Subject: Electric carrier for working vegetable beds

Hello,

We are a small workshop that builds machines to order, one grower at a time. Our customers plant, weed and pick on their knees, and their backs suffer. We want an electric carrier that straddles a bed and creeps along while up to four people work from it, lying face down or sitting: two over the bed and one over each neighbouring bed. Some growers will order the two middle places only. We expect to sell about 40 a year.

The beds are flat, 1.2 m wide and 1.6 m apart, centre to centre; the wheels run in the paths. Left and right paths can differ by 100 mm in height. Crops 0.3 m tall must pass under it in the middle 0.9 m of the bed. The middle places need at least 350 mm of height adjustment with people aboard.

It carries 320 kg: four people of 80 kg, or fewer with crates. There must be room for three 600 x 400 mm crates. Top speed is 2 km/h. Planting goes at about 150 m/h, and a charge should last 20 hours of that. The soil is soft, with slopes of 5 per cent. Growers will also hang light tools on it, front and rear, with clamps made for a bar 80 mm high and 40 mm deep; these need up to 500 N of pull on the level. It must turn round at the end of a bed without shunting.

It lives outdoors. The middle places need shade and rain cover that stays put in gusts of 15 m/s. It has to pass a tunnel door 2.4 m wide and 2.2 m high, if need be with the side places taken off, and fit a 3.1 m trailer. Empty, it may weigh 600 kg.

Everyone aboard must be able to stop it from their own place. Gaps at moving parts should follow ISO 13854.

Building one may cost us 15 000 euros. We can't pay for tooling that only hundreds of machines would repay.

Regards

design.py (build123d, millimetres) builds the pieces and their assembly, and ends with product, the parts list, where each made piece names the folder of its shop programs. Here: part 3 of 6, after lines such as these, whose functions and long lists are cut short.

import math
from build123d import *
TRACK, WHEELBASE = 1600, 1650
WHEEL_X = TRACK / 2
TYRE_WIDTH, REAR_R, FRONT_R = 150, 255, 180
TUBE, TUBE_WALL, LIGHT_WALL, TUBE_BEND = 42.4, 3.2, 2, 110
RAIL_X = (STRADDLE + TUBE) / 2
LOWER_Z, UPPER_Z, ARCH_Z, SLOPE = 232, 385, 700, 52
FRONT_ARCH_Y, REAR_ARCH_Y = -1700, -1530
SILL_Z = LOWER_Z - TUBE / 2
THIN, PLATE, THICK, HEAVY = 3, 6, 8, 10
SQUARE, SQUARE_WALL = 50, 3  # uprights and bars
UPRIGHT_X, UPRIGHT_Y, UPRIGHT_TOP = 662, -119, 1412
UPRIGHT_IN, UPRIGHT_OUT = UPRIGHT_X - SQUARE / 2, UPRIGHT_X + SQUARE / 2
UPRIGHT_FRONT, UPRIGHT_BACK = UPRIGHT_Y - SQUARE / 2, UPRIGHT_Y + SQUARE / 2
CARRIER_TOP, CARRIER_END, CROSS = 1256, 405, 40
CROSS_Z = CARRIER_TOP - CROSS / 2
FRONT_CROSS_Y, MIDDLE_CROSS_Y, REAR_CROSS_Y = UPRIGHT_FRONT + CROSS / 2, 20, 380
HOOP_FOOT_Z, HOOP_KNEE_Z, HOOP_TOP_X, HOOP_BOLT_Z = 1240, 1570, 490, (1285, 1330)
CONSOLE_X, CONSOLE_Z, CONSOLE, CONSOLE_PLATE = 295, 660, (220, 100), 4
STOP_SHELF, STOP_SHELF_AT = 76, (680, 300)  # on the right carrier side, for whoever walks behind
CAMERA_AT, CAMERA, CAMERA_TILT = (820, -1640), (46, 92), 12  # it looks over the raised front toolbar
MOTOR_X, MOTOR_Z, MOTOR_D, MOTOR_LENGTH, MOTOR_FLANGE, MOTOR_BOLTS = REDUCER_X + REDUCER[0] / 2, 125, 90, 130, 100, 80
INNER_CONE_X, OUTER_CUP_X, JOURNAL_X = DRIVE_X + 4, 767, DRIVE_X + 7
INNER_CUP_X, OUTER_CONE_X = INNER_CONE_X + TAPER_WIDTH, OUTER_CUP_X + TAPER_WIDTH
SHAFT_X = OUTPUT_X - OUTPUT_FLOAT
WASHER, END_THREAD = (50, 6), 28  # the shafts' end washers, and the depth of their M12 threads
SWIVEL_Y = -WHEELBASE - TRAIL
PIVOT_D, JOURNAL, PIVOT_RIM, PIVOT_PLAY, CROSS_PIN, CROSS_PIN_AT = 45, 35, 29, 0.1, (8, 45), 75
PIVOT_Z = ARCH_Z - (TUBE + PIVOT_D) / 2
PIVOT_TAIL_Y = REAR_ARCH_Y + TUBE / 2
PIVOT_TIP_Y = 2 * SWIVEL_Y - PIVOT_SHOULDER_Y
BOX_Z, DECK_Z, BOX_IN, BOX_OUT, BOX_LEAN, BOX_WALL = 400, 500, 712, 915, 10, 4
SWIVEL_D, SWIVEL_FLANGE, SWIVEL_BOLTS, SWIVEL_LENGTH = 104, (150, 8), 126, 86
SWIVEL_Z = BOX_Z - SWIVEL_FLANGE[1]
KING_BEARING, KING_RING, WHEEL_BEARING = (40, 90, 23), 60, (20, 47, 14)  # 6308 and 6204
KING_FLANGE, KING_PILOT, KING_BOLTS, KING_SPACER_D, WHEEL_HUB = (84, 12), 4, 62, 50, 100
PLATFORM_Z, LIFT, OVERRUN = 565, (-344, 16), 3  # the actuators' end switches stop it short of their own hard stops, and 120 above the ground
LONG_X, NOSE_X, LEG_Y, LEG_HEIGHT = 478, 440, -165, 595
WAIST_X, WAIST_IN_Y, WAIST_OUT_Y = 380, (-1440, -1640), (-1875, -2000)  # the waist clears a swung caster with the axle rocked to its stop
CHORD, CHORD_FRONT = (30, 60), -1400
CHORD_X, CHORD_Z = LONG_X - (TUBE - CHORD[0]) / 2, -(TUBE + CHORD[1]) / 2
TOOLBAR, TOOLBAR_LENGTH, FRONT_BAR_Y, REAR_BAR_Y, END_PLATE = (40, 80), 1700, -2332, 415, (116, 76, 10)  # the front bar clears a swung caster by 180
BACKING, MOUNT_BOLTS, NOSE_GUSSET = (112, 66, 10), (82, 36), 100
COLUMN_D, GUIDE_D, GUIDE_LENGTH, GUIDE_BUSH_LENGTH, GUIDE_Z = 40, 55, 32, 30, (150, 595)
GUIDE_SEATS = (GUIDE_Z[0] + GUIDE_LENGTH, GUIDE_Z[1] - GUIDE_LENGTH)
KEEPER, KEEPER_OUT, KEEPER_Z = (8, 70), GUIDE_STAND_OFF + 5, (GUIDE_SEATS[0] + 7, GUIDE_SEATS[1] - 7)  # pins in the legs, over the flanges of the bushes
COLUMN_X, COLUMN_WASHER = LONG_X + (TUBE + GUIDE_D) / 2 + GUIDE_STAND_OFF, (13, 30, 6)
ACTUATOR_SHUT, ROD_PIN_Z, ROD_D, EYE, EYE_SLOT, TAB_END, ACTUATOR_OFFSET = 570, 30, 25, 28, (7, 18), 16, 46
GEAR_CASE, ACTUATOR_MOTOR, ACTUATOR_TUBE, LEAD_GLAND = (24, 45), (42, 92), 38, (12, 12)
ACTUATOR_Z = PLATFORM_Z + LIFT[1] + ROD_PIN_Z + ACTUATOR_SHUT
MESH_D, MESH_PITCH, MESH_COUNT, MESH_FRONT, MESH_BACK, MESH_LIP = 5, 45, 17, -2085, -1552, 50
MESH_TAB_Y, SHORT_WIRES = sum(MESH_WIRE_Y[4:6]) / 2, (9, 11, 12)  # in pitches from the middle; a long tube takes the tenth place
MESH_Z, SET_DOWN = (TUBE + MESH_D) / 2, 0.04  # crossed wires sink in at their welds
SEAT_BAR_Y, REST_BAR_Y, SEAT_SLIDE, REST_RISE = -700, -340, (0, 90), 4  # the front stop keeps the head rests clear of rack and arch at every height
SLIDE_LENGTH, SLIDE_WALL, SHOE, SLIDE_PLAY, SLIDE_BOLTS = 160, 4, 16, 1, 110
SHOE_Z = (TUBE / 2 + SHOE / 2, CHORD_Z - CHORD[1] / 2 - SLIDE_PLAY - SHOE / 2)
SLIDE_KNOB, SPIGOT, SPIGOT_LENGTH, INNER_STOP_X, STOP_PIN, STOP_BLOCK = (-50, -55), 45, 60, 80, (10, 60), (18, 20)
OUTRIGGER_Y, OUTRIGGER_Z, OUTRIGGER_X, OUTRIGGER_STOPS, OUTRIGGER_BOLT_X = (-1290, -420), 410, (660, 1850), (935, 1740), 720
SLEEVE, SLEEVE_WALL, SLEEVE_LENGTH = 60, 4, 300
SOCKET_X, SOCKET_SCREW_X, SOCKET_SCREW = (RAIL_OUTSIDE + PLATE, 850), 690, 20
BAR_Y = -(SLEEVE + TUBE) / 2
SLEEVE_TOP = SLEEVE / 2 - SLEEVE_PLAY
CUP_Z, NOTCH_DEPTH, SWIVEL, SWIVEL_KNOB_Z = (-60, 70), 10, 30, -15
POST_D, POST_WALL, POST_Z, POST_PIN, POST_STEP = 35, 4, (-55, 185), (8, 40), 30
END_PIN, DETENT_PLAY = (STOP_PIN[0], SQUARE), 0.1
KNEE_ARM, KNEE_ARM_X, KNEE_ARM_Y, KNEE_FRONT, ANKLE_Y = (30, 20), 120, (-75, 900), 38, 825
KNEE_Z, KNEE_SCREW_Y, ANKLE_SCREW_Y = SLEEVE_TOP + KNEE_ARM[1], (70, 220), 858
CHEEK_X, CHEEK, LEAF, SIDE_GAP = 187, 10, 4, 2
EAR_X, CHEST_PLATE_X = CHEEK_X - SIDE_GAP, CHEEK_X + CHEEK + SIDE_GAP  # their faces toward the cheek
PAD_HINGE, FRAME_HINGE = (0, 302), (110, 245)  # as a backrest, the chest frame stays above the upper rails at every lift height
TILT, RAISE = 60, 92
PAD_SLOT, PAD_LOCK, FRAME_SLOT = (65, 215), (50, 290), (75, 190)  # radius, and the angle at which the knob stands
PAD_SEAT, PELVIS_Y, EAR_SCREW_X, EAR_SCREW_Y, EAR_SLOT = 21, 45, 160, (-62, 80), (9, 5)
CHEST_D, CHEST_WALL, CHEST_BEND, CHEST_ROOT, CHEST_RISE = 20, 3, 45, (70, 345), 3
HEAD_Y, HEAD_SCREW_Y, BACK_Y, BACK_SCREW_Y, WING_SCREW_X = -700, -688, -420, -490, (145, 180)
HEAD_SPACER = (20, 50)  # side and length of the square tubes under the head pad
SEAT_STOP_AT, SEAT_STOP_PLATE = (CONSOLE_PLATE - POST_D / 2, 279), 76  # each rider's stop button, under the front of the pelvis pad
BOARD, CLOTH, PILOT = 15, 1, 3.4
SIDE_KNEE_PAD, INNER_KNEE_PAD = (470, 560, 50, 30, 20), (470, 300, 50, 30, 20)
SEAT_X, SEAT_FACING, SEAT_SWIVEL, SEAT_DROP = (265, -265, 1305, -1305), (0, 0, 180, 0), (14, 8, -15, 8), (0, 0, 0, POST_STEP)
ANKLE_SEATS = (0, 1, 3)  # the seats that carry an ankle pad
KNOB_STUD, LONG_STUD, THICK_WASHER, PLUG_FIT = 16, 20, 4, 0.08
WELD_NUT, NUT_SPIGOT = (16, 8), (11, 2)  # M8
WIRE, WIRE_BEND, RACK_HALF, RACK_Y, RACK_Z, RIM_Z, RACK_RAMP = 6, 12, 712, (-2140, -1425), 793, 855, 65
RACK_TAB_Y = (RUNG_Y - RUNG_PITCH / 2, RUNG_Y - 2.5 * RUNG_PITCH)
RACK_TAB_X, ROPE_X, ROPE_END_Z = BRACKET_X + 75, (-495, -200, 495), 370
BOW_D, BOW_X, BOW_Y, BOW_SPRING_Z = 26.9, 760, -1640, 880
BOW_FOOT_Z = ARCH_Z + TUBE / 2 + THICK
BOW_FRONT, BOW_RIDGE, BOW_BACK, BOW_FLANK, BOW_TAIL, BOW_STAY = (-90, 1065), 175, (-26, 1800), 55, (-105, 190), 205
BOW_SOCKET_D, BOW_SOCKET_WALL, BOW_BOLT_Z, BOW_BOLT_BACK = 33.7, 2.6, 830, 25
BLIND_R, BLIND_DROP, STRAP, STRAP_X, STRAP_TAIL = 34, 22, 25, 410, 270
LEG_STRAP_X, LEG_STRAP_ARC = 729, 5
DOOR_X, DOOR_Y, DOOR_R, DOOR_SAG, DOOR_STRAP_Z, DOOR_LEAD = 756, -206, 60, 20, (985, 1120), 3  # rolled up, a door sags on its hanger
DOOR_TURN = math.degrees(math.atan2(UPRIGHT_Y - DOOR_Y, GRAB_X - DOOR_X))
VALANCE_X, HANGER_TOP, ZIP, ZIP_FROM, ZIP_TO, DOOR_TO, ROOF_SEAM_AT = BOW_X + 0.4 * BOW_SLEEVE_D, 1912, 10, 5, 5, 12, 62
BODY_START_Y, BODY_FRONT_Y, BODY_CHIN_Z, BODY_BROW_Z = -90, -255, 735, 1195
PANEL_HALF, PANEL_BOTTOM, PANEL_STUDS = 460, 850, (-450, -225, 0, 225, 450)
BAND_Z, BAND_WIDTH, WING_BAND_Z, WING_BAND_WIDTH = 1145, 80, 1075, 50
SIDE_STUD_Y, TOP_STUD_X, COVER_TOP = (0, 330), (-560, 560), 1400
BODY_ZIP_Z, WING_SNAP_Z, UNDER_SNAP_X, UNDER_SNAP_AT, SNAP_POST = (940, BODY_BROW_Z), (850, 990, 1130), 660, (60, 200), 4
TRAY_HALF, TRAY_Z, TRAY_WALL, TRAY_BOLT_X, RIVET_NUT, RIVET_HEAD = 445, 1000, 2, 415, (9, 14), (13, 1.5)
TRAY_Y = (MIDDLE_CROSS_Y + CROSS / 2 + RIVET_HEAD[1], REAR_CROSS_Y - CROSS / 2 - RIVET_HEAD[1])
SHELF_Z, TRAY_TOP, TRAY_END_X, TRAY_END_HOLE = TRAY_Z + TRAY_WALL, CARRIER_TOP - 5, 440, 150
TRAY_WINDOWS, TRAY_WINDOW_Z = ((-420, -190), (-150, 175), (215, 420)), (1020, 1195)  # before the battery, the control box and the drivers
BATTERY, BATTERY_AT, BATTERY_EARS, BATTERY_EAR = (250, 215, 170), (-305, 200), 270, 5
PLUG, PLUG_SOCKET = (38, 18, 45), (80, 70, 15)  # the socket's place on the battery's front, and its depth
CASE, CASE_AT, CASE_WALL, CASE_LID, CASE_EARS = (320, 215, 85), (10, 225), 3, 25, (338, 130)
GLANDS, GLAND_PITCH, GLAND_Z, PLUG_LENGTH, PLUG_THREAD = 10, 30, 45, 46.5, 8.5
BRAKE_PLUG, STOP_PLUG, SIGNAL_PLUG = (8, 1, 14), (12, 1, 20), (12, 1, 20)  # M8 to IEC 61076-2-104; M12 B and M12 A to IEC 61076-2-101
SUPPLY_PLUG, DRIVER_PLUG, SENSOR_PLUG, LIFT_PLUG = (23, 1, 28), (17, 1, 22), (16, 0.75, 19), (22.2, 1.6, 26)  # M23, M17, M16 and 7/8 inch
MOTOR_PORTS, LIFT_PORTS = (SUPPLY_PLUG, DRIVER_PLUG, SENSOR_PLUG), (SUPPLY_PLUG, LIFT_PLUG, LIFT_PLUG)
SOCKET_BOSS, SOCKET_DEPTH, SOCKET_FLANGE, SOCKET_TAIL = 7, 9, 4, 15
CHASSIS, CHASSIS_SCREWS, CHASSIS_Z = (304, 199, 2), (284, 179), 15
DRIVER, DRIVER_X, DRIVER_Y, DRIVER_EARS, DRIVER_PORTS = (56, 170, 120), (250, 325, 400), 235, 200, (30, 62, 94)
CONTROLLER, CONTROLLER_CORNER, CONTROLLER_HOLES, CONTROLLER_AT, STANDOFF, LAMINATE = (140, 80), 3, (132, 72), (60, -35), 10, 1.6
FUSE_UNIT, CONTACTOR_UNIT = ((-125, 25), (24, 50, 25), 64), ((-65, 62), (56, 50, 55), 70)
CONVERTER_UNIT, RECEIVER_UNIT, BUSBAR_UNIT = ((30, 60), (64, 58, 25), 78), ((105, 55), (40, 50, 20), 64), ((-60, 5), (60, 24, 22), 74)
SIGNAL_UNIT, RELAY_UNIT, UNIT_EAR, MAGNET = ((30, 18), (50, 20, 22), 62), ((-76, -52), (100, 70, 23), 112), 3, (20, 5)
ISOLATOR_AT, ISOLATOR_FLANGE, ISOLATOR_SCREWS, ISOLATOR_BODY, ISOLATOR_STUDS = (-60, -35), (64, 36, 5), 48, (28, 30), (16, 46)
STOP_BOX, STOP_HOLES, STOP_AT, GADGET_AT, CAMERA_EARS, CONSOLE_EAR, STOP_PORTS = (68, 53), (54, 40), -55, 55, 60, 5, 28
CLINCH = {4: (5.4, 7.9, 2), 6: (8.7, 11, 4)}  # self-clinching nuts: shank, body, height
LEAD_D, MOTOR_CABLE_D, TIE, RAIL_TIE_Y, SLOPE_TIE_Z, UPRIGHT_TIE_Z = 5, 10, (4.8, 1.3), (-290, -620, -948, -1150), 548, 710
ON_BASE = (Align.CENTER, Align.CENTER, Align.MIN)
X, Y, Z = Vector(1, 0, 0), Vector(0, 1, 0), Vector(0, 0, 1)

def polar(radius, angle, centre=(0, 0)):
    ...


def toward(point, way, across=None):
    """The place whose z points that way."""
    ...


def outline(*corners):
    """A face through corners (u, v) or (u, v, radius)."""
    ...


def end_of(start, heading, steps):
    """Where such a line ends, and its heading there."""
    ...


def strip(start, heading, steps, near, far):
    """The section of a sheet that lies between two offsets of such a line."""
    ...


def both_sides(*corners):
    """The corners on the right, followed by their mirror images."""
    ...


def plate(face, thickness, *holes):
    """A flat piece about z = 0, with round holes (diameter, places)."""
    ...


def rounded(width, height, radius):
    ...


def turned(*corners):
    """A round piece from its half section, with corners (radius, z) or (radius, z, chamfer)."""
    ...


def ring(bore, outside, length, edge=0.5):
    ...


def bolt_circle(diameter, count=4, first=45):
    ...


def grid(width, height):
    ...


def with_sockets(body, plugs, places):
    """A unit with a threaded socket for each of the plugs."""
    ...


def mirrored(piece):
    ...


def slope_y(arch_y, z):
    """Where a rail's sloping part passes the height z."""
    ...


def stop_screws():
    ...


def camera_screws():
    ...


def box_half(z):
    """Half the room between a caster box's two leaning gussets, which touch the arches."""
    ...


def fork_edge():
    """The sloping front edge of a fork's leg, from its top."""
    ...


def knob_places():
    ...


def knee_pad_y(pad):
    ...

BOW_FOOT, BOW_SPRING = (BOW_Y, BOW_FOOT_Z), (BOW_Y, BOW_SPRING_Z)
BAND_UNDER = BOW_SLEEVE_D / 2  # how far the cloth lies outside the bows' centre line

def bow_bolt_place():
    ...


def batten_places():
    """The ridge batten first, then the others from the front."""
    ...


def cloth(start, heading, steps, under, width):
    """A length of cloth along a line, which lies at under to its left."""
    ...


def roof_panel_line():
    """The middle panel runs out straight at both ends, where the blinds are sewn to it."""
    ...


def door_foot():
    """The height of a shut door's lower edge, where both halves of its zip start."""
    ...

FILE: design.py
def make_body_front():
    return plate(outline(*both_sides((PANEL_HALF, PANEL_BOTTOM), (PANEL_HALF, CARRIER_TOP))), CLOTH, (5, [(x, CROSS_Z) for x in PANEL_STUDS]))


def make_front_band():
    return plate(rounded(2 * PANEL_HALF - 26, BAND_WIDTH, 2), CLOTH)


def wing_line():
    """In plan, from the body's side in to its front panel, round the platform's leg."""
    steps = [137, (-35, 20), 100, (-55, 20)]
    corner, _ = end_of((UPRIGHT_OUT, BODY_FRONT_Y), 180, steps)
    return (UPRIGHT_OUT, BODY_FRONT_Y), 180, [*steps, UPRIGHT_FRONT - CLOTH - corner.Y]


def wing_snaps():
    start, heading, steps = wing_line()
    point, heading = end_of(start, heading, [*steps[:2], 45])
    return [toward(point + Z * z, Y.rotate(Axis.Z, heading)) for z in WING_SNAP_Z]


def make_body_zip():
    """One half of the zip between a side and a wing."""
    return plate(Rectangle(ZIP, BODY_ZIP_Z[1] - BODY_ZIP_Z[0]), CLOTH)


def make_right_body_wing():
    """Its outer corner is cut away, so that the front cover drops over the side guard."""
    with BuildPart() as wing:
        with Locations((0, 0, (BODY_CHIN_Z + BODY_BROW_Z) / 2)):
            add(cloth(*wing_line(), -CLOTH, BODY_BROW_Z - BODY_CHIN_Z))
        with BuildSketch(Plane.XZ.offset(-BODY_FRONT_Y)):
            add(outline((UPRIGHT_IN, BODY_CHIN_Z), (UPRIGHT_OUT, BODY_CHIN_Z), (UPRIGHT_OUT, BODY_BROW_Z), (UPRIGHT_OUT - ZIP, BODY_BROW_Z), (UPRIGHT_OUT - ZIP, BODY_ZIP_Z[0]), (UPRIGHT_IN, BODY_ZIP_Z[0], 15)))
        extrude(amount=3 * CLOTH, both=True, mode=Mode.SUBTRACT)
        with Locations(*wing_snaps()):
            Hole(SNAP_POST / 2, 3 * CLOTH)
    return wing.part


def make_left_body_wing():
    return mirrored(make_right_body_wing())


def make_wing_band():
    start, heading, steps = wing_line()
    return cloth(start, heading, steps[:3], 0, WING_BAND_WIDTH)


def make_right_upright_cover():
    """It hides the upright's head, and slopes forward to close the top of the wing."""
    inside, slope = PANEL_HALF, math.degrees(math.atan2(CARRIER_TOP - BODY_BROW_Z, UPRIGHT_FRONT - BODY_FRONT_Y))
    reach = math.dist((UPRIGHT_FRONT, CARRIER_TOP), (BODY_FRONT_Y, BODY_BROW_Z))
    with BuildPart() as cover:
        section = strip((UPRIGHT_FRONT, COVER_TOP), -90, [COVER_TOP - CARRIER_TOP - 6, (slope - 90, 10), reach - 6], -CLOTH, 0)
        extrude(Plane.YZ.offset(inside) * section, UPRIGHT_OUT + CLOTH - inside)
        with BuildSketch(Plane.XZ.offset(-UPRIGHT_FRONT)):
            add(outline((inside, CARRIER_TOP + 12), (inside + 55, COVER_TOP), (inside, COVER_TOP)))
            with Locations(*[(UPRIGHT_X, z) for z in HOOP_BOLT_Z]):
                Circle(11)
        extrude(amount=2 * CLOTH, mode=Mode.SUBTRACT)
    return cover.part


def make_left_upright_cover():
    return mirrored(make_right_upright_cover())


# ======================================================================== Electrics


def shelf_screws():
    return [*[(CASE_AT[0] + u, CASE_AT[1] + v) for u, v in grid(*CASE_EARS)], *[(x, DRIVER_Y + side * DRIVER_EARS / 2) for x in DRIVER_X for side in (1, -1)]]


def battery_screws():
    return [(BATTERY_AT[0], BATTERY_AT[1] + side * BATTERY_EARS / 2) for side in (1, -1)]


def make_equipment_tray():
    (front, back), bend, wall = TRAY_Y, 2 * TRAY_WALL, TRAY_TOP - TRAY_Z - 2 * TRAY_WALL
    with BuildPart() as tray:
        extrude(Plane.YZ * strip((front, TRAY_TOP), -90, [wall, (90, bend), back - front - 2 * bend, (90, bend), wall], 0, TRAY_WALL), TRAY_HALF, both=True)
        with BuildSketch(Plane.XZ):
            for left, right in TRAY_WINDOWS:
                with Locations(((left + right) / 2, sum(TRAY_WINDOW_Z) / 2)):
                    RectangleRounded(right - left, TRAY_WINDOW_Z[1] - TRAY_WINDOW_Z[0], 15)
            with Locations((TRAY_BOLT_X, CROSS_Z), (-TRAY_BOLT_X, CROSS_Z)):
                Circle(6.6 / 2)
        extrude(amount=-back, mode=Mode.SUBTRACT)
        with BuildSketch(Plane.XY.offset(TRAY_Z)):
            with Locations(*shelf_screws()):
                Circle(5.5 / 2)
            with Locations(*battery_screws()):
                Circle(CLINCH[6][0] / 2)
        extrude(amount=TRAY_WALL, mode=Mode.SUBTRACT)
    return tray.part


def make_tray_end():
    """Welded to the tray's floor and walls, it takes the fore-and-aft load in shear."""
    front, back, drain = TRAY_Y[0] + TRAY_WALL, TRAY_Y[1] - TRAY_WALL, 8
    face = outline((front, SHELF_Z, drain), (back, SHELF_Z, drain), (back, TRAY_TOP), (front, TRAY_TOP))
    return plate(face, TRAY_WALL, (TRAY_END_HOLE, [((front + back) / 2, (SHELF_Z + TRAY_TOP) / 2)]))


def boxed_unit(size, screws, hole, ear=UNIT_EAR):
    """A unit with a screw ear at both ends of its longer side."""
    width, length, height = size
    long_x = width >= length
    with BuildPart() as unit:
        with BuildSketch():
            RectangleRounded(width, length, 3)
        extrude(amount=height)
        with BuildSketch():
            SlotCenterToCenter(screws, 3 * hole, rotation=0 if long_x else 90)
            with Locations(*[(side * screws / 2, 0) if long_x else (0, side * screws / 2) for side in (1, -1)]):
                Circle(hole / 2, mode=Mode.SUBTRACT)
        extrude(amount=ear)
    return unit.part


def make_battery():
    width, length, height = BATTERY
    with BuildPart() as battery:
        Box(width, length, height, align=ON_BASE)
        fillet(battery.edges().filter_by(Axis.Z) + battery.edges().group_by(Axis.Z)[-1], 10)
        with BuildSketch():
            SlotCenterToCenter(BATTERY_EARS, 30, rotation=90)
            with Locations((0, BATTERY_EARS / 2), (0, -BATTERY_EARS / 2)):
                Circle(6.6 / 2, mode=Mode.SUBTRACT)
        extrude(amount=BATTERY_EAR)
        with BuildSketch(Plane.XZ):
            with Locations((0, height)):
                RectangleRounded(140, 80, 18)
                RectangleRounded(116, 56, 8, mode=Mode.SUBTRACT)
        extrude(amount=12, both=True)  # handle
        with Locations((PLUG_SOCKET[0], -PLUG_SOCKET[1], height)):
            Cylinder(14, 10, align=ON_BASE)  # cap of the charging socket
        with Locations((PLUG_SOCKET[0], -length / 2, PLUG_SOCKET[1])):
            Box(PLUG[0], 2 * PLUG_SOCKET[2], PLUG[1], mode=Mode.SUBTRACT)
    return battery.part


def make_battery_plug():
    with BuildPart() as plug:
        Box(*PLUG, align=ON_BASE)
        chamfer(plug.edges().group_by(Axis.Z)[-1], 2)
    return plug.part


def gland_x():
    return [(k - (GLANDS - 1) / 2) * GLAND_PITCH for k in range(GLANDS)]


def lid_screws():
    return grid(CASE[0] + 10, CASE[1] - 30)


def case_shell(height):
    """Half of the control box, open at the top, with lugs for the lid's screws at its rim."""
    width, length, _ = CASE
    with BuildPart() as shell:
        extrude(rounded(width, length, 8), height)
        with BuildSketch(Plane.XY.offset(height)):
            with Locations(*lid_screws()):
                RectangleRounded(14, 14, 3)
        extrude(amount=-min(16, height / 5))
        extrude(Plane.XY.offset(CASE_WALL) * rounded(width - 2 * CASE_WALL, length - 2 * CASE_WALL, 5), height, mode=Mode.SUBTRACT)
    return shell.part


def make_control_box():
    with BuildPart() as box:
        add(case_shell(CASE[2]))
        with BuildSketch():
            with Locations(*grid(*CASE_EARS)):
                RectangleRounded(20, 20, 4)
                Circle(5.5 / 2, mode=Mode.SUBTRACT)
        extrude(amount=CASE_WALL)
        with Locations(*grid(*CHASSIS_SCREWS)):
            Cylinder(6, CHASSIS_Z, align=ON_BASE)
        with Locations(*[(*place, CHASSIS_Z) for place in grid(*CHASSIS_SCREWS)], *[(*place, CASE[2]) for place in lid_screws()]):
            Hole(4 / 2, 12)
        with Locations(*[toward((x, -CASE[1] / 2, GLAND_Z), -Y) for x in gland_x()]):
            Hole(16 / 2, CASE_WALL + 1)
    return box.part


def isolator_screws():
    return bolt_circle(ISOLATOR_SCREWS, 2, 0)


def make_control_box_lid():
    """Drawn upside down, as it comes from its mould; it is drilled for the master switch."""
    with BuildPart() as lid:
        add(case_shell(CASE_LID))
        with Locations(*lid_screws()):
            Hole(4.5 / 2)
        with Locations((ISOLATOR_AT[0], -ISOLATOR_AT[1])):
            Hole(ISOLATOR_BODY[0] / 2 + 0.25)
            with Locations(*isolator_screws()):
                Hole(5.5 / 2)
    return lid.part


def unit_screws(unit):
    (x, y), (width, length, _), apart = unit
    return [(x + side * apart / 2, y) if width >= length else (x, y + side * apart / 2) for side in (1, -1)]


def chassis_unit_screws():
    return [place for unit in (FUSE_UNIT, CONTACTOR_UNIT, CONVERTER_UNIT, RECEIVER_UNIT, BUSBAR_UNIT, SIGNAL_UNIT, RELAY_UNIT) for place in unit_screws(unit)]


def standoff_places():
    return [(CONTROLLER_AT[0] + u, CONTROLLER_AT[1] + v) for u, v in grid(*CONTROLLER_HOLES)]


def make_chassis_plate():
    return plate(rounded(*CHASSIS[:2], 6), CHASSIS[2], (4.5, grid(*CHASSIS_SCREWS)), (CLINCH[4][0], chassis_unit_screws()), (4.2, standoff_places()))


def make_controller_board():
    with BuildPart() as board:
        extrude(rounded(*CONTROLLER, CONTROLLER_CORNER), LAMINATE)
        with Locations(*grid(*CONTROLLER_HOLES)):
            Hole(3.2 / 2)
    return board.part


def make_main_fuse():
    return boxed_unit(*FUSE_UNIT[1:], 4.5)


def make_contactor():
    return boxed_unit(*CONTACTOR_UNIT[1:], 4.5)


def make_converter():
    return boxed_unit(*CONVERTER_UNIT[1:], 4.5)


def make_radio_receiver():
    return boxed_unit(*RECEIVER_UNIT[1:], 4.5)


def make_distribution_block():
    return boxed_unit(*BUSBAR_UNIT[1:], 4.5)


def make_signal_block():
    return boxed_unit(*SIGNAL_UNIT[1:], 4.5)


def make_safety_relay():
    return boxed_unit(*RELAY_UNIT[1:], 4.5)


def make_isolator_switch():
    """The panel's face lies on z = 0; the gasket is drawn as part of the flange"""
    (width, length, flange), (body, depth), (apart, tips) = ISOLATOR_FLANGE, ISOLATOR_BODY, ISOLATOR_STUDS
    with BuildPart() as switch:
        with BuildSketch():
            RectangleRounded(width, length, 8)
            with Locations(*isolator_screws()):
                Circle(5.5 / 2, mode=Mode.SUBTRACT)
        extrude(amount=flange)
        add(turned((0, -depth), (body / 2, -depth, 1), (body / 2, flange + 10, 2), (0, flange + 10)))
        with Locations((0, 0, flange + 10)):
            Box(10, 42, 16, align=ON_BASE)
        with Locations((0, apart / 2, -tips), (0, -apart / 2, -tips)):
            Cylinder(6 / 2, tips - depth, align=ON_BASE)
    return switch.part


def driver_sockets():
    return [toward((0, -DRIVER[1] / 2, z), -Y) for z in DRIVER_PORTS]


def driver(ports):
    with BuildPart() as case:
        add(boxed_unit(DRIVER, DRIVER_EARS, 5.5))
        with Locations((0, 0, DRIVER[2])):
            with GridLocations(11, 1, 4, 1):
                Box(6, DRIVER[1], 24, mode=Mode.SUBTRACT)  # cooling fins
    return with_sockets(case.part, ports, driver_sockets())


def make_motor_driver():
    return driver(MOTOR_PORTS)


def make_lift_driver():
    return driver(LIFT_PORTS)


def stop_sockets():
    """The stop loop comes in by one and goes on by the other."""
    return [toward((-STOP_BOX[0] / 2, side * STOP_PORTS / 2, STOP_BOX[1] / 2), -X) for side in (1, -1)]


def make_stop_box():
    side, height = STOP_BOX
    with BuildPart() as box:
        extrude(rounded(side, side, 5), height)
        fillet(box.edges().group_by(Axis.Z)[-1], 2)
        with Locations(*stop_screws()):
            Hole(4.5 / 2)
        with Locations(*[(*place, CONSOLE_EAR) for place in stop_screws()]):
            Cylinder(4.5, height, align=ON_BASE, mode=Mode.SUBTRACT)
    return with_sockets(box.part, [STOP_PLUG] * 2, stop_sockets())


def make_stop_button():
    with BuildPart() as button:
        add(turned((0, 0), (14.75, 0), (14.75, 11), (9, 11), (9, 20), (20, 20), (20, 39), (0, 39)))
        fillet(button.edges().group_by(Axis.Z)[-1], 9)
    return button.part


def camera_socket():
    return toward((0, CAMERA[0] / 2 - 2, 35), Y)


def make_row_camera():
    """It looks ahead and down over the toolbar, at the bed's edge or the guiding string."""
    d, height = CAMERA
    with BuildPart() as camera:
        add(turned((0, 0), (d / 2, 0), (d / 2, height, 4), (0, height)))
        with BuildSketch():
            SlotCenterToCenter(CAMERA_EARS, 14, rotation=45)
            with Locations(*camera_screws()):
                Circle(4.5 / 2, mode=Mode.SUBTRACT)
        extrude(amount=CONSOLE_EAR)
        with Locations(Pos(0, 0, height - 18) * Rot(90 + CAMERA_TILT, 0, 0)):
            Cylinder(12, d / 2, align=ON_BASE)  # lens
    return with_sockets(camera.part, [SIGNAL_PLUG], [camera_socket()])


def make_remote_control():
    with BuildPart() as remote:
        extrude(rounded(70, 96, 14), 34)
        fillet(remote.edges().group_by(Axis.Z)[-1], 5)
        with Locations((0, -15, 34)):
            with GridLocations(20, 18, 3, 2):
                Cylinder(5, 4)
        with Locations((0, 25, 34)):
            Cylinder(12, 12, align=ON_BASE)
        Cylinder(MAGNET[0] / 2 + 0.05, MAGNET[1], align=ON_BASE, mode=Mode.SUBTRACT)
    return remote.part


def make_remote_magnet():
    return turned((0, 0), (MAGNET[0] / 2, 0, 0.2), (MAGNET[0] / 2, MAGNET[1], 0.2), (0, MAGNET[1]))

# ======================================================================== Standard parts

# Thread: cap head diameter, width across flats, hexagon head height, lock nut height
METRIC = {3: (5.5, 5.5, 2, 4), 4: (7, 7, 2.8, 5), 5: (8.5, 8, 3.5, 6.2), 6: (10, 10, 4, 7), 8: (13, 13, 5.3, 9.2), 10: (16, 16, 6.4, 11.4), 12: (18, 18, 7.5, 14), 20: (30, 30, 12.5, 24)}
# Shoulder: thread, its pitch and length, neck diameter and length, head diameter and height, socket depth (ISO 7379)
SHOULDER_SIZES = {10: (8, 1.25, 13, 6.25, 2.8, 16, 7, 4.2), 12: (10, 1.5, 16, 7.91, 3, 18, 8, 4.9)}
# Thread: star diameter, hub diameter and height
KNOB_SIZES = {6: (32, 12, 10.5), 8: (40, 14, 13)}


def shank(d, length):
    return turned((0, -length), (d / 2, -length, 0.1 * min(d, 6)), (d / 2, 0), (0, 0))


def cap_screw(d, length):
    with BuildPart() as screw:
        add(shank(d, length))
        Cylinder(METRIC[d][0] / 2, d, align=ON_BASE)
        with BuildSketch(Plane.XY.offset(d)):
            RegularPolygon(0.4 * d, 6, major_radius=False)
        extrude(amount=-0.55 * d, mode=Mode.SUBTRACT)
    return screw.part


def hex_bolt(d, length):
    with BuildPart() as bolt:
        add(shank(d, length))
        with BuildSketch():
            RegularPolygon(METRIC[d][1] / 2, 6, major_radius=False)
        extrude(amount=METRIC[d][2])
    return bolt.part


def button_screw(d, length):
    rim, height = 0.875 * d, 0.55 * d
    with BuildPart() as screw:
        add(shank(d, length))
        add(turned((0, 0), (rim, 0), (rim, 0.2 * height), (0.75 * rim, 0.7 * height), (0.4 * rim, height), (0, height)))
    return screw.part


def lock_nut(d):
    _, flats, _, height = METRIC[d]
    with BuildPart() as nut:
        with BuildSketch():
            RegularPolygon(flats / 2, 6, major_radius=False)
        extrude(amount=0.74 * height)
        Cylinder(0.45 * flats, height, align=ON_BASE)
        Hole(d / 2)
    return nut.part


def pan_screw(d, length):
    return turned((0, -length), (d / 2, -length, 0.3), (d / 2, 0), (0.93 * d, 0), (0.93 * d, 0.8 * d, 0.3 * d), (0, 0.8 * d))


def tapping_screw(d, length):
    return turned((0, -length), (0.5, -length), (d / 2, 0.8 * d - length), (d / 2, 0), (0.95 * d, 0), (0.95 * d, 4, 1.5), (0, 4))


def shoulder_screw(d, length):
    """The shoulder's end lies on z = 0."""
    thread_d, pitch, tail, neck_d, neck, head_d, head, socket = SHOULDER_SIZES[d]
    with BuildPart() as screw:
        add(turned((0, -tail), (thread_d / 2, -tail, 0.6 * pitch), (thread_d / 2, -neck), (neck_d / 2, -neck), (neck_d / 2, 0), (d / 2, 0, 0.03 * d), (d / 2, length - 2), (0.47 * d, length - 2),
                   (0.47 * d, length), (head_d / 2, length), (head_d / 2, length + head, 0.04 * head_d), (0, length + head)))
        with BuildSketch(Plane.XY.offset(length + head)):
            RegularPolygon(d / 4, 6, major_radius=False)
        extrude(amount=-socket, mode=Mode.SUBTRACT)
    return screw.part


def washer(d):
    return ring(1.05 * d, 2 * d, 0.2 * d, 0.1)


def thick_washer(d):
    return ring(1.05 * d, 2 * d + 5, THICK_WASHER, 0.2)


def clinch_nut(d):
    shank_d, body, height = CLINCH[d]
    return turned((d / 2, -0.9), (shank_d / 2, -0.9), (shank_d / 2, 0), (body / 2, 0), (body / 2, height), (d / 2, height))


def weld_nut(d):
    (body, height), (spigot, depth) = WELD_NUT, NUT_SPIGOT
    return turned((d / 2, -depth), (spigot / 2, -depth, 0.3), (spigot / 2, 0), (body / 2, 0), (body / 2, height, 0.5), (d / 2, height))


def spring_pin(d, length):
    """ISO 8752, about its middle."""
    return turned((0.3 * d, -length / 2), (d / 2, -length / 2, 0.1 * d), (d / 2, length / 2, 0.1 * d), (0.3 * d, length / 2))


def detent_pin(d, grip):
    """Its shoulder's face lies on z = 0. A sprung ball behind the grip keeps it in, and a pull on the ring draws it out."""
    with BuildPart() as pin:
        add(turned((0, -grip - 8.5), (d / 2, -grip - 8.5, 0.15 * d), (d / 2, 0), (0.75 * d, 0), (0.75 * d, 2.5, 0.3), (d / 2, 2.5), (d / 2, 11.5, 0.8), (0, 11.5)))
        with Locations((0, d / 2 - 0.85, -grip - 1.5)):
            Sphere(1.5)
        with Locations((0, 0, 20)):
            Torus(11.6, 0.9, rotation=(0, 90, 0))
    return pin.part


def star_knob(d, stud):
    """DIN 6336; the hub's face lies on z = 0."""
    across, hub_d, hub = KNOB_SIZES[d]
    with BuildPart() as knob:
        with BuildSketch(Plane.XY.offset(hub)):
            Circle(across / 2)
            with PolarLocations(across * 0.56, 7):
                Circle(across * 0.15, mode=Mode.SUBTRACT)
        extrude(amount=hub)
        Cylinder(hub_d / 2, hub, align=ON_BASE)
        add(shank(d, stud))
    return knob.part


def tube_plug(width, height, wall):
    """The tube's end lies on z = 0."""
    with BuildPart() as plug:
        extrude(rounded(width, height, 2 * wall), 4)
        extrude(rounded(width - 2 * wall, height - 2 * wall, wall), -13)
        extrude(rounded(width - 2 * wall - 4, height - 2 * wall - 4, 1), -13, mode=Mode.SUBTRACT)
    return plug.part


def round_plug(d, wall):
    """The tube's end lies on z = 0."""
    bore = (d + PLUG_FIT) / 2 - wall
    return turned((0, 0), (bore - 2, 0), (bore - 2, -10), (bore, -10, 0.5), (bore, 0), (d / 2, 0), (d / 2, 4, 1.5), (0, 4))


def make_press_stud():
    return turned((0, -11), (0.5, -11), (2.1, -8), (2.1, 0), (7.5, 0), (7.5, 4, 2), (0, 4))


def make_cover_snap():
    return turned((0, -2.5), (SNAP_POST / 2, -2.5, 0.3), (SNAP_POST / 2, 0), (7.5, 0), (7.5, 4, 2), (0, 4))


def circular_plug(plug):
    """The socket's face lies on z = 0; key and contacts are left out"""
    thread_d, _, body = plug
    return turned((0, -PLUG_THREAD), (thread_d / 2, -PLUG_THREAD, 0.6), (thread_d / 2, 0), (body / 2, 0, 0.5), (body / 2, PLUG_LENGTH - 12, 1), (body / 2 - 2, PLUG_LENGTH - 12), (body / 2 - 2, PLUG_LENGTH, 2), (0, PLUG_LENGTH))


def make_brake_plug():
    return circular_plug(BRAKE_PLUG)


def make_stop_plug():
    return circular_plug(STOP_PLUG)


def make_bridge_plug():
    """It closes both channels at the last button of a chain."""
    return circular_plug(STOP_PLUG)


def make_signal_plug():
    return circular_plug(SIGNAL_PLUG)


def make_supply_plug():
    return circular_plug(SUPPLY_PLUG)


def make_driver_plug():
    return circular_plug(DRIVER_PLUG)


def make_sensor_plug():
    return circular_plug(SENSOR_PLUG)


def make_lift_plug():
    return circular_plug(LIFT_PLUG)


def box_socket(plug):
    """The panel's face lies on z = 0."""
    bore, floor = plug[0] / 2, SOCKET_FLANGE - SOCKET_DEPTH
    return turned((0, -SOCKET_TAIL), (8, -SOCKET_TAIL, 0.8), (8, 0), (10, 0), (10, SOCKET_FLANGE, 0.5), (bore, SOCKET_FLANGE), (bore, floor), (0, floor))


def make_brake_socket():
    return box_socket(BRAKE_PLUG)


def make_stop_socket():
    return box_socket(STOP_PLUG)


def make_panel_socket():
    return box_socket(SIGNAL_PLUG)


def make_cable_gland():
    with BuildPart() as gland:
        add(turned((5.1, -8), (8, -8), (8, 0), (7.6, 0), (7.6, 5.5), (10.6, 5.5), (10.6, 25, 3), (5.1, 25)))
        with BuildSketch():
            RegularPolygon(9.5, 6, major_radius=False)
            Circle(5.1, mode=Mode.SUBTRACT)
        extrude(amount=3.5)
    return gland.part


def make_toolbar_plug():
    return tube_plug(*TOOLBAR, SQUARE_WALL)


def make_bar_plug():
    return tube_plug(SQUARE, SQUARE, SQUARE_WALL)


def make_chord_plug():
    return tube_plug(*CHORD, SQUARE_WALL)


def make_knee_arm_plug():
    return tube_plug(*KNEE_ARM, LIGHT_WALL)


def make_post_plug():
    return round_plug(POST_D, POST_WALL)


def make_frame_plug():
    return round_plug(CHEST_D, CHEST_WALL)


def make_rivet_nut():
    (body, length), (head_d, head) = RIVET_NUT, RIVET_HEAD
    return turned((3, -length), (body / 2, -length, 0.5), (body / 2, 0), (head_d / 2, 0), (head_d / 2, head), (3.6, head), (3.6, -7.5), (3, -7.5))


def cable_tie(bundle):
    """Drawn shut round a section, with its head on top."""
    width, thickness = TIE
    with BuildPart() as tie:
        with BuildSketch():
            add(bundle)
            offset(amount=thickness)
            add(bundle, mode=Mode.SUBTRACT)
        extrude(amount=width / 2, both=True)
        with Locations((0, bundle.bounding_box().max.Y + 3.2)):
            Box(8, 4.8, 7.9)
    return tie.part


def make_rail_tie():
    return cable_tie(Pos(-LEAD_D / 2, 0) * SlotCenterToCenter(LEAD_D, TUBE))


def make_upright_tie():
    return cable_tie(Pos(-LEAD_D / 2, MOTOR_CABLE_D / 2) * rounded(SQUARE + LEAD_D, SQUARE + MOTOR_CABLE_D, 2 * SQUARE_WALL))


def tie_round(width, height, wall):
    """Round a hollow section and a lead on its -x side."""
    return cable_tie(Pos(-LEAD_D / 2, 0) * rounded(width + LEAD_D, height, 2 * wall))


def make_socket_tie():
    return tie_round(SLEEVE, SLEEVE, SLEEVE_WALL)


def make_chord_tie():
    return tie_round(*CHORD, SQUARE_WALL)


def make_bar_tie():
    return tie_round(SQUARE, SQUARE, LIGHT_WALL)


def make_actuator_tie():
    return cable_tie(Pos(-LEAD_D / 2, 0) * SlotCenterToCenter(LEAD_D, ACTUATOR_TUBE))


def make_standoff():
    return turned((1.5, 0), (2.1, 0), (2.1, STANDOFF), (1.5, STANDOFF))


CAP, HEX, BUTTON, PAN, NUT, TAPPING, PLAIN, CLINCHED = "ISO4762", "ISO4017", "ISO7380", "ISO7045", "ISO7040", "TAPPING", "ISO7089", "CLINCH"
SHANKED, SHOULDER, HEAVY_WASHER, WELDED, PIN, DETENT, KNOB = "hexagon bolt ISO 4014", "shoulder screw", "thick washer DIN 7349", "round weld nut", "slotted spring pin ISO 8752", "detent pin", "star knob"
SHAPES = {CAP: cap_screw, HEX: hex_bolt, BUTTON: button_screw, PAN: pan_screw, NUT: lock_nut, TAPPING: tapping_screw, PLAIN: washer, CLINCHED: clinch_nut,
          SHANKED: hex_bolt, SHOULDER: shoulder_screw, HEAVY_WASHER: thick_washer, WELDED: weld_nut, PIN: spring_pin, DETENT: detent_pin, KNOB: star_knob}
FASTENERS = {
    "Hub screw": (CAP, 10, 35), "Motor screw": (CAP, 6, 20), "Shaft screw": (HEX, 12, 30), "Wheel bolt": (HEX, 12, 16),
    "Cross pin": (PIN, *CROSS_PIN), "Pivot screw": (HEX, 12, 30), "Swivel screw": (CAP, 8, 16), "Kingpin screw": (HEX, 12, 30), "Fork screw": (CAP, 8, 20),
    "Axle bolt": (SHANKED, 20, 240), "Axle nut": (NUT, 20),  # drawn to 150 N m, which the spacers bear
    "Scraper screw": (HEX, 6, 10), "Column screw": (HEX, 12, 35), "Toolbar screw": (CAP, 10, 25),
    "Lug bolt": (SHOULDER, 10, 30), "Lug spacer": (PLAIN, 10), "Lug washer": (HEAVY_WASHER, 8), "Lug nut": (NUT, 8),
    "Rod bolt": (SHOULDER, 10, ROD_D), "Rod washer": (HEAVY_WASHER, 8), "Rod nut": (NUT, 8), "Keeper pin": (PIN, *KEEPER),
    "Shoe bolt": (CAP, 6, 65), "Shoe nut": (NUT, 6), "Slide nut": (WELDED, 8), "Slide knob": (KNOB, 8, LONG_STUD), "Inner stop pin": (PIN, *STOP_PIN),
    "Outrigger bolt": (SHOULDER, 12, SLEEVE), "Outrigger washer": (HEAVY_WASHER, 10), "Outrigger nut": (NUT, 10),
    "Socket nut": (WELDED, 8), "Socket screw": (HEX, 8, SOCKET_SCREW), "Side stop pin": (PIN, *STOP_PIN), "End stop pin": (DETENT, *END_PIN),
    "Seat nut": (WELDED, 8), "Seat knob": (KNOB, 8, KNOB_STUD), "Post pin": (DETENT, *POST_PIN), "Hinge screw": (CAP, 8, 20), "Hinge washer": (HEAVY_WASHER, 8), "Hinge knob": (KNOB, 8, LONG_STUD),
    "Ear nut": (WELDED, 8), "Lock knob": (KNOB, 8, LONG_STUD), "Ear screw": (TAPPING, 4.8, 16),
    "Knee screw": (TAPPING, 4.8, 16), "Ankle screw": (TAPPING, 4.8, 16), "Chest screw": (TAPPING, 4.8, 32), "Head screw": (TAPPING, 4.8, 50), "Back screw": (TAPPING, 4.8, 32),
    "Grid screw": (CAP, 6, 60), "Grid nut": (NUT, 6), "Rack screw": (CAP, 6, 20), "Rack nut": (NUT, 6),
    "Hoop bolt": (SHOULDER, 10, SQUARE), "Hoop washer": (HEAVY_WASHER, 8), "Hoop nut": (NUT, 8),
    # These pass through the canopy's thin tubes: they are only drawn snug, and kept by thread lock or a lock nut.
    "Ridge screw": (CAP, 6, 55), "Batten screw": (BUTTON, 6, 40), "Bow bolt": (CAP, 6, 45), "Bow nut": (NUT, 6),
    "Tray screw": (CAP, 6, 20), "Shelf screw": (CAP, 5, 16), "Shelf nut": (NUT, 5), "Battery nut": (CLINCHED, 6), "Battery knob": (KNOB, 6, 12),
    "Chassis screw": (CAP, 4, 10), "Unit nut": (CLINCHED, 4), "Unit screw": (CAP, 4, 8), "Board screw": (PAN, 3, 6), "Lid screw": (CAP, 4, 12),
    "Isolator screw": (CAP, 5, 16), "Isolator washer": (PLAIN, 5), "Isolator nut": (NUT, 5), "Stop screw": (CAP, 4, 10), "Camera screw": (CAP, 4, 10),
}


def make_fastener(kind, *size):
    return SHAPES[kind](*size)


# ======================================================================== Places

HERE, TURNED_OVER = [Location()], Rot(180, 0, 0)
PLACED = {}  # for each piece: the place and the middle of every copy


def side_on(x, y=0, z=0):
    """For a piece that is drawn in (y, z)."""
    return Pos(x, y, z) * Plane.YZ.location


def face_on(x, y, z=0):
    """For a piece that is drawn in (x, z)."""
    return Pos(x, y, z) * Plane.XZ.location


def pair(*places, flip=X):
    """Places on the right, then their mirror images, for a piece that is symmetric along its own axis flip."""
    def image(vector, turn=False):
        return Vector(-vector.X, vector.Y, vector.Z) * (-1 if turn else 1)

    return [*places, *[toward(image(p.origin), image(p.z_dir, flip is Z), image(p.x_dir, flip is X)) for p in map(Plane, places)]]


def plates(*places):
    return pair(*places, flip=Z)


def each(frames, *places):
    return [frame * place for frame in frames for place in places or HERE]


def spots(points, z=0):
    return [Pos(*point, z) for point in points]


def from_below(points, z=0):
    return each(spots(points, z), TURNED_OVER)


def heads(bolts, grip):
    return each(bolts, Pos(0, 0, grip / 2))


def nuts(bolts, grip):
    return each(bolts, TURNED_OVER * Pos(0, 0, grip / 2))


def shoulders(bolts, grip):
    return each(bolts, Pos(0, 0, -grip / 2))


def washed_nuts(bolts, grip):
    return nuts(bolts, grip + 2 * THICK_WASHER)


def copies(make, places, name=None):
    piece = make()
    middle = Pos(piece.bounding_box().center())
    PLACED[name or make.__name__[5:].replace("_", " ").capitalize()] = [(place, (place * middle).position) for place in places]
    return [place * piece for place in places]


def fasteners(name, places):
    return copies(lambda: make_fastener(*FASTENERS[name]), places, name)


# Frame
outrigger_lines = [(OUTRIGGER_Y[0], OUTRIGGER_Z), (OUTRIGGER_Y[1], OUTRIGGER_Z + REST_RISE)]
consoles = [toward((side * CONSOLE_X, REAR_ARCH_Y + TUBE / 2 + CONSOLE_PLATE, CONSOLE_Z), Y, X * -side) for side in (1, -1)]
outrigger_bolts = pair(*[toward((OUTRIGGER_BOLT_X, y, z), -Y, Z) for y, z in outrigger_lines])
socket_tops = pair(*[Pos(SOCKET_SCREW_X, y, z + SQUARE / 2) for y, z in outrigger_lines])
hoop_bolts = pair(*[toward((UPRIGHT_X, UPRIGHT_Y, z), -Y) for z in HOOP_BOLT_Z])
cross_pin = side_on(0, PIVOT_TAIL_Y - CROSS_PIN_AT, PIVOT_Z)

# Drives and casters
drives = [Pos(0, 0, REAR_R) * Rot(0, 0, turn) for turn in (0, 180)]
motors = each(drives, Pos(MOTOR_X, 0, MOTOR_Z))
taper_bearings = each(drives, side_on(INNER_CUP_X) * TURNED_OVER, side_on(OUTER_CUP_X))
rear_wheels = each(drives, side_on(WHEEL_X))
casters = [Pos(side * WHEEL_X, SWIVEL_Y, 0) for side in (1, -1)]
kingpin_bearings = each(casters, Pos(0, 0, SWIVEL_Z), Pos(0, 0, SWIVEL_Z + SWIVEL_LENGTH - KING_BEARING[2]))
front_wheels = pair(side_on(WHEEL_X, -WHEELBASE, FRONT_R))
wheel_bearings = each(front_wheels, *[turn * Pos(0, 0, WHEEL_HUB / 2 - WHEEL_BEARING[2]) for turn in (Location(), TURNED_OVER)])
axle_gussets = plates(*[Pos(0, SWIVEL_Y + side * box_half(BOX_Z), BOX_Z) * Rot(90 + side * BOX_LEAN, 0, 0) * Pos(0, 0, -side * BOX_WALL / 2) for side in (1, -1)])
brow = toward(fork_edge()[0], fork_edge()[1].cross(X), X) * Pos(0, 0, BOX_WALL / 2)

# Platform
platform = [Pos(0, 0, PLATFORM_Z)]
toolbars = [side_on(0, FRONT_BAR_Y, PLATFORM_Z), toward((0, REAR_BAR_Y, PLATFORM_Z + CHORD_Z), -X, -Y)]
toolbar_mounts = [bar * toward((TOOLBAR[0] / 2, 0, side * x), -X, Z) for bar, x in zip(toolbars, (NOSE_X, -CHORD_X)) for side in (1, -1)]
toolbar_screws = each(toolbar_mounts, Pos(0, 0, SQUARE_WALL + BACKING[2]), *from_below(grid(*MOUNT_BOLTS), -END_PLATE[2]))
guide_feet = (GUIDE_Z[0], GUIDE_SEATS[1])
lug_pins, rod_pins = (pair(side_on(LONG_X, MIDDLE_CROSS_Y, z), flip=Y) for z in (ACTUATOR_Z, PLATFORM_Z + ROD_PIN_Z))
grid_tabs = pair(Pos(WAIST_X, MESH_TAB_Y, PLATFORM_Z + MESH_Z), flip=Y)
grid_lip = side_on(0, MESH_FRONT, PLATFORM_Z + MESH_Z + MESH_D - SET_DOWN)
column_feet = pair(Pos(COLUMN_X, LEG_Y, SILL_Z - THICK) * TURNED_OVER)
end_washers = each([*each(drives, side_on(SHAFT_X) * TURNED_OVER), *each(casters, Pos(0, 0, SWIVEL_Z + SWIVEL_LENGTH)), face_on(0, PIVOT_TIP_Y, PIVOT_Z)], Pos(0, 0, WASHER[1] / 2))
shoes = pair(*[side_on(LONG_X, SEAT_BAR_Y, PLATFORM_Z + z) for z in SHOE_Z])
shoe_bolts = each(shoes, *[Pos(side * SLIDE_BOLTS / 2, 0) for side in (1, -1)])
slide_clamp = (SEAT_BAR_Y + SLIDE_KNOB[0], PLATFORM_Z + SLIDE_KNOB[1])

# Seats
seat_bars = [(SEAT_BAR_Y, PLATFORM_Z)] * 2 + [outrigger_lines[0]] * 2
carriages = [Pos(x, y - BAR_Y, z) for x, (y, z) in zip(SEAT_X, seat_bars)]
swivels = [carriage * Rot(0, 0, facing + swivel) for carriage, facing, swivel in zip(carriages, SEAT_FACING, SEAT_SWIVEL)]
posts = [swivel * Pos(0, 0, -drop) for swivel, drop in zip(swivels, SEAT_DROP)]
pelvis_hinges = each(posts, Pos(0, *PAD_HINGE) * Rot(-TILT, 0, 0))
chest_frames = each(posts, Pos(0, *CHEST_ROOT) * Rot(-CHEST_RISE, 0, 0))
hinge_bushes = each(posts, *pair(toward((CHEEK_X, *PAD_HINGE), -X)), *pair(toward((CHEEK_X + CHEEK, *FRAME_HINGE), X)))
seat_knobs = each(carriages, toward((0, BAR_Y, -SQUARE / 2 - KNOB_STUD), -Z), toward((0, POST_D / 2 + KNOB_STUD, SWIVEL_KNOB_Z), Y))
seat_nuts = each(carriages, toward((0, BAR_Y, SLEEVE_TOP - SLEEVE), -Z), toward((0, TUBE / 2, SWIVEL_KNOB_Z), Y))
hinge_clamps = each(posts, toward((-CHEEK_X, *knob_places()[0]), X), *pair(toward((CHEEK_X + CHEEK, *knob_places()[1]), X)))
ear_nuts = each(pelvis_hinges, toward((EAR_X - LEAF, *polar(*PAD_LOCK)), -X))
knee_arms = each(carriages, *pair(toward((KNEE_ARM_X, sum(KNEE_ARM_Y) / 2, SLEEVE_TOP + KNEE_ARM[1] / 2), Y, X)))
knee_arm_length = KNEE_ARM_Y[1] - KNEE_ARM_Y[0]
inner_knee_pads = each(carriages[:2], Pos(0, knee_pad_y(INNER_KNEE_PAD), KNEE_Z))
side_knee_pads = each(carriages[2:], Pos(0, knee_pad_y(SIDE_KNEE_PAD), KNEE_Z))
ankle_pads = each([carriages[k] for k in ANKLE_SEATS], Pos(0, ANKLE_Y, KNEE_Z))
pelvis_pads = each(pelvis_hinges, Pos(0, PELVIS_Y, PAD_SEAT))
chest_pads = each(chest_frames, Pos(0, 0, CHEST_D / 2))
head_pads = each(chest_frames, Pos(0, HEAD_Y, CHEST_D / 2 + HEAD_SPACER[0]))
back_pads = each(chest_frames, Pos(0, BACK_Y, -CHEST_D / 2) * Rot(0, 180, 0))

# Rack and canopy
rack_tabs = pair(*[Pos(RACK_TAB_X, y, RACK_Z + WIRE / 2) for y in RACK_TAB_Y])
ridge, *other_battens = batten_places()


def on_line(point, heading, under, way=1):
    """A place on the cloth beside a line in (y, z): its x runs along the line, or against it, and its y points outward."""
    return side_on(0) * Pos(point) * Rot(0, 0, heading) * Pos(0, under) * Rot(0, 90 - 90 * way, 0)


roof_edges = [on_line(*roof_panel_line()[:2], BAND_UNDER + CLOTH, -1), on_line(*end_of(*roof_panel_line()), BAND_UNDER + CLOTH)]
blind_straps = each(roof_edges, Pos(0, 0, STRAP_X), Pos(0, 0, -STRAP_X))
leg_buckle = Pos(LEG_STRAP_X, 0) * on_line(*end_of(BOW_SPRING, 90, [(-LEG_STRAP_ARC, BOW_FRONT[1]), 25]), BAND_UNDER + 2 * CLOTH)
door = Pos(DOOR_X, DOOR_Y) * Rot(0, 0, DOOR_TURN)
door_rolls = pair(Pos(0, 0, door_foot() - DOOR_SAG) * door)
foot_bolts = pair(side_on(BOW_X, BOW_Y, BOW_BOLT_Z))
stay_bolts = pair(side_on(BOW_X + PLATE / 2, *tuple(bow_bolt_place())[:2]))
press_studs = [
    *[toward((x, UPRIGHT_FRONT - CLOTH, CROSS_Z), -Y) for x in PANEL_STUDS],
    *pair(*[side_on(UPRIGHT_OUT + CLOTH, y, CARRIER_TOP - SQUARE / 2) for y in SIDE_STUD_Y]),
    *[Pos(x, y, CARRIER_TOP + CLOTH) for y in (MIDDLE_CROSS_Y, REAR_CROSS_Y) for x in TOP_STUD_X],
]
body_zips = plates(side_on(UPRIGHT_OUT + CLOTH / 2, BODY_FRONT_Y + ZIP / 2, sum(BODY_ZIP_Z) / 2), face_on(UPRIGHT_OUT - ZIP / 2, BODY_FRONT_Y + CLOTH / 2, sum(BODY_ZIP_Z) / 2))

# Electrics
rivet_nuts = pair(toward((TRAY_BOLT_X, MIDDLE_CROSS_Y + CROSS / 2, CROSS_Z), Y), toward((TRAY_BOLT_X, REAR_CROSS_Y - CROSS / 2, CROSS_Z), -Y))
rail_ties = [*[face_on(RAIL_X, y, UPPER_Z) for y in RAIL_TIE_Y], Pos(RAIL_X, slope_y(REAR_ARCH_Y, SLOPE_TIE_Z), SLOPE_TIE_Z) * Rot(90 - SLOPE, 0, 0)]
case = [Pos(*CASE_AT, SHELF_Z)]
chassis = each(case, Pos(0, 0, CHASSIS_Z + CHASSIS[2]))
controller = each(case, Pos(*CONTROLLER_AT, CHASSIS_Z + STANDOFF))
plug_at = (BATTERY_AT[0] + PLUG_SOCKET[0], BATTERY_AT[1] - BATTERY[1] / 2 + PLUG_SOCKET[2] - PLUG[2], SHELF_Z + PLUG_SOCKET[1])
entries = each(case, *[face_on(x, -CASE[1] / 2, GLAND_Z) for x in gland_x()])
drivers = [Pos(x, DRIVER_Y, SHELF_Z) for x in DRIVER_X]
isolator = case[0] * Pos(*ISOLATOR_AT, CASE[2] + CASE_LID)
rear_station = Pos(*STOP_SHELF_AT, CARRIER_TOP + PLATE) * Rot(0, 0, 90)
frame_stations, seat_stations = [*each(consoles, Pos(STOP_AT, 0)), rear_station], each(posts, toward((0, *SEAT_STOP_AT), -Y, Z))
stop_stations = frame_stations + seat_stations
camera_place = Pos(*CAMERA_AT, BOW_FOOT_Z - THICK)
supply_plugs, upper_plugs, top_plugs = (each(drivers, socket * Pos(0, 0, SOCKET_BOSS)) for socket in driver_sockets())
box_plugs = each(entries, Pos(0, 0, SOCKET_FLANGE))
plugs_in, plugs_on = (each(stop_stations, socket * Pos(0, 0, SOCKET_BOSS)) for socket in stop_sockets())
camera_plug = camera_place * camera_socket() * Pos(0, 0, SOCKET_BOSS)


# ======================================================================== Pieces and their materials

GREY, ZINC, STEEL, CANVAS, NAVY, LIME, BLUE = "#a6aaac paint", "zinc steel", "steel", "#d2d4d6 fabric", "#1c2140 fabric", "#c9cc2c fabric", "#1d33b0 fabric"
BLACK, UNIT_GREY = "black plastic", "light grey plastic"
S235, S355 = "mild steel S235", "structural steel S355"
PADS = ("Inner knee", "Side knee", "Ankle", "Pelvis", "Chest", "Head", "Back")
MOTOR_FIXED, MOTOR_TURNING = ("Motor stator", "Motor brake", "Motor encoder", "Motor cap"), ("Motor rotor", "Brake disc", "Encoder disc")
THREAD_LOCKED = ("Shaft screw", "Pivot screw", "Kingpin screw", "Column screw", "Swivel screw", "Fork screw", "Scraper screw", "Toolbar screw", "Hinge screw",
                 "Wheel bolt", "Hub screw", "Motor screw", "Socket screw", "Ridge screw", "Batten screw", "Tray screw")
REDUCER_PARTS = ("Reducer case", "Reducer output", "Reducer input")
GRID_WIRES = ("Grid wire", "Short grid wire", "Grid cross wire", "Grid edge wire")


def made(material, finish, *names):
    return {name: {"folder": name.lower().replace(" ", "_"), "material": material, "finish": finish} for name in names}


def bought(name, what, material, finish, grams, *threads):
    return {name: {"bought": what, "material": material, "finish": finish, "grams": grams} | ({"threads": list(threads)} if threads else {})}


def thread(d, pitch, start, way, length, male=False):
    return {"male": male, "d": d, "pitch": pitch, "from": list(start), "to": list(Vector(start) + way * length)}


def socket_threads(plugs, places):
    return [thread(*plug[:2], (place * Pos(0, 0, SOCKET_BOSS)).position, -Plane(place).z_dir, SOCKET_DEPTH) for plug, place in zip(plugs, places)]


def cable_plug(name, kind, plug, grams, finish=BLACK):
    return bought(name, f"keyed cable plug {kind}, straight, IP67", "plastic", finish, grams, thread(*plug[:2], (0, 0, 0), -Z, PLUG_THREAD, True))


def panel_socket(name, kind, plug):
    return bought(name, f"keyed panel socket {kind}, M16 thread, IP67", "brass", "nickel", 18,
                  thread(16, 1.5, (0, 0, 0), -Z, SOCKET_TAIL, True), thread(*plug[:2], (0, 0, SOCKET_FLANGE), -Z, SOCKET_DEPTH))
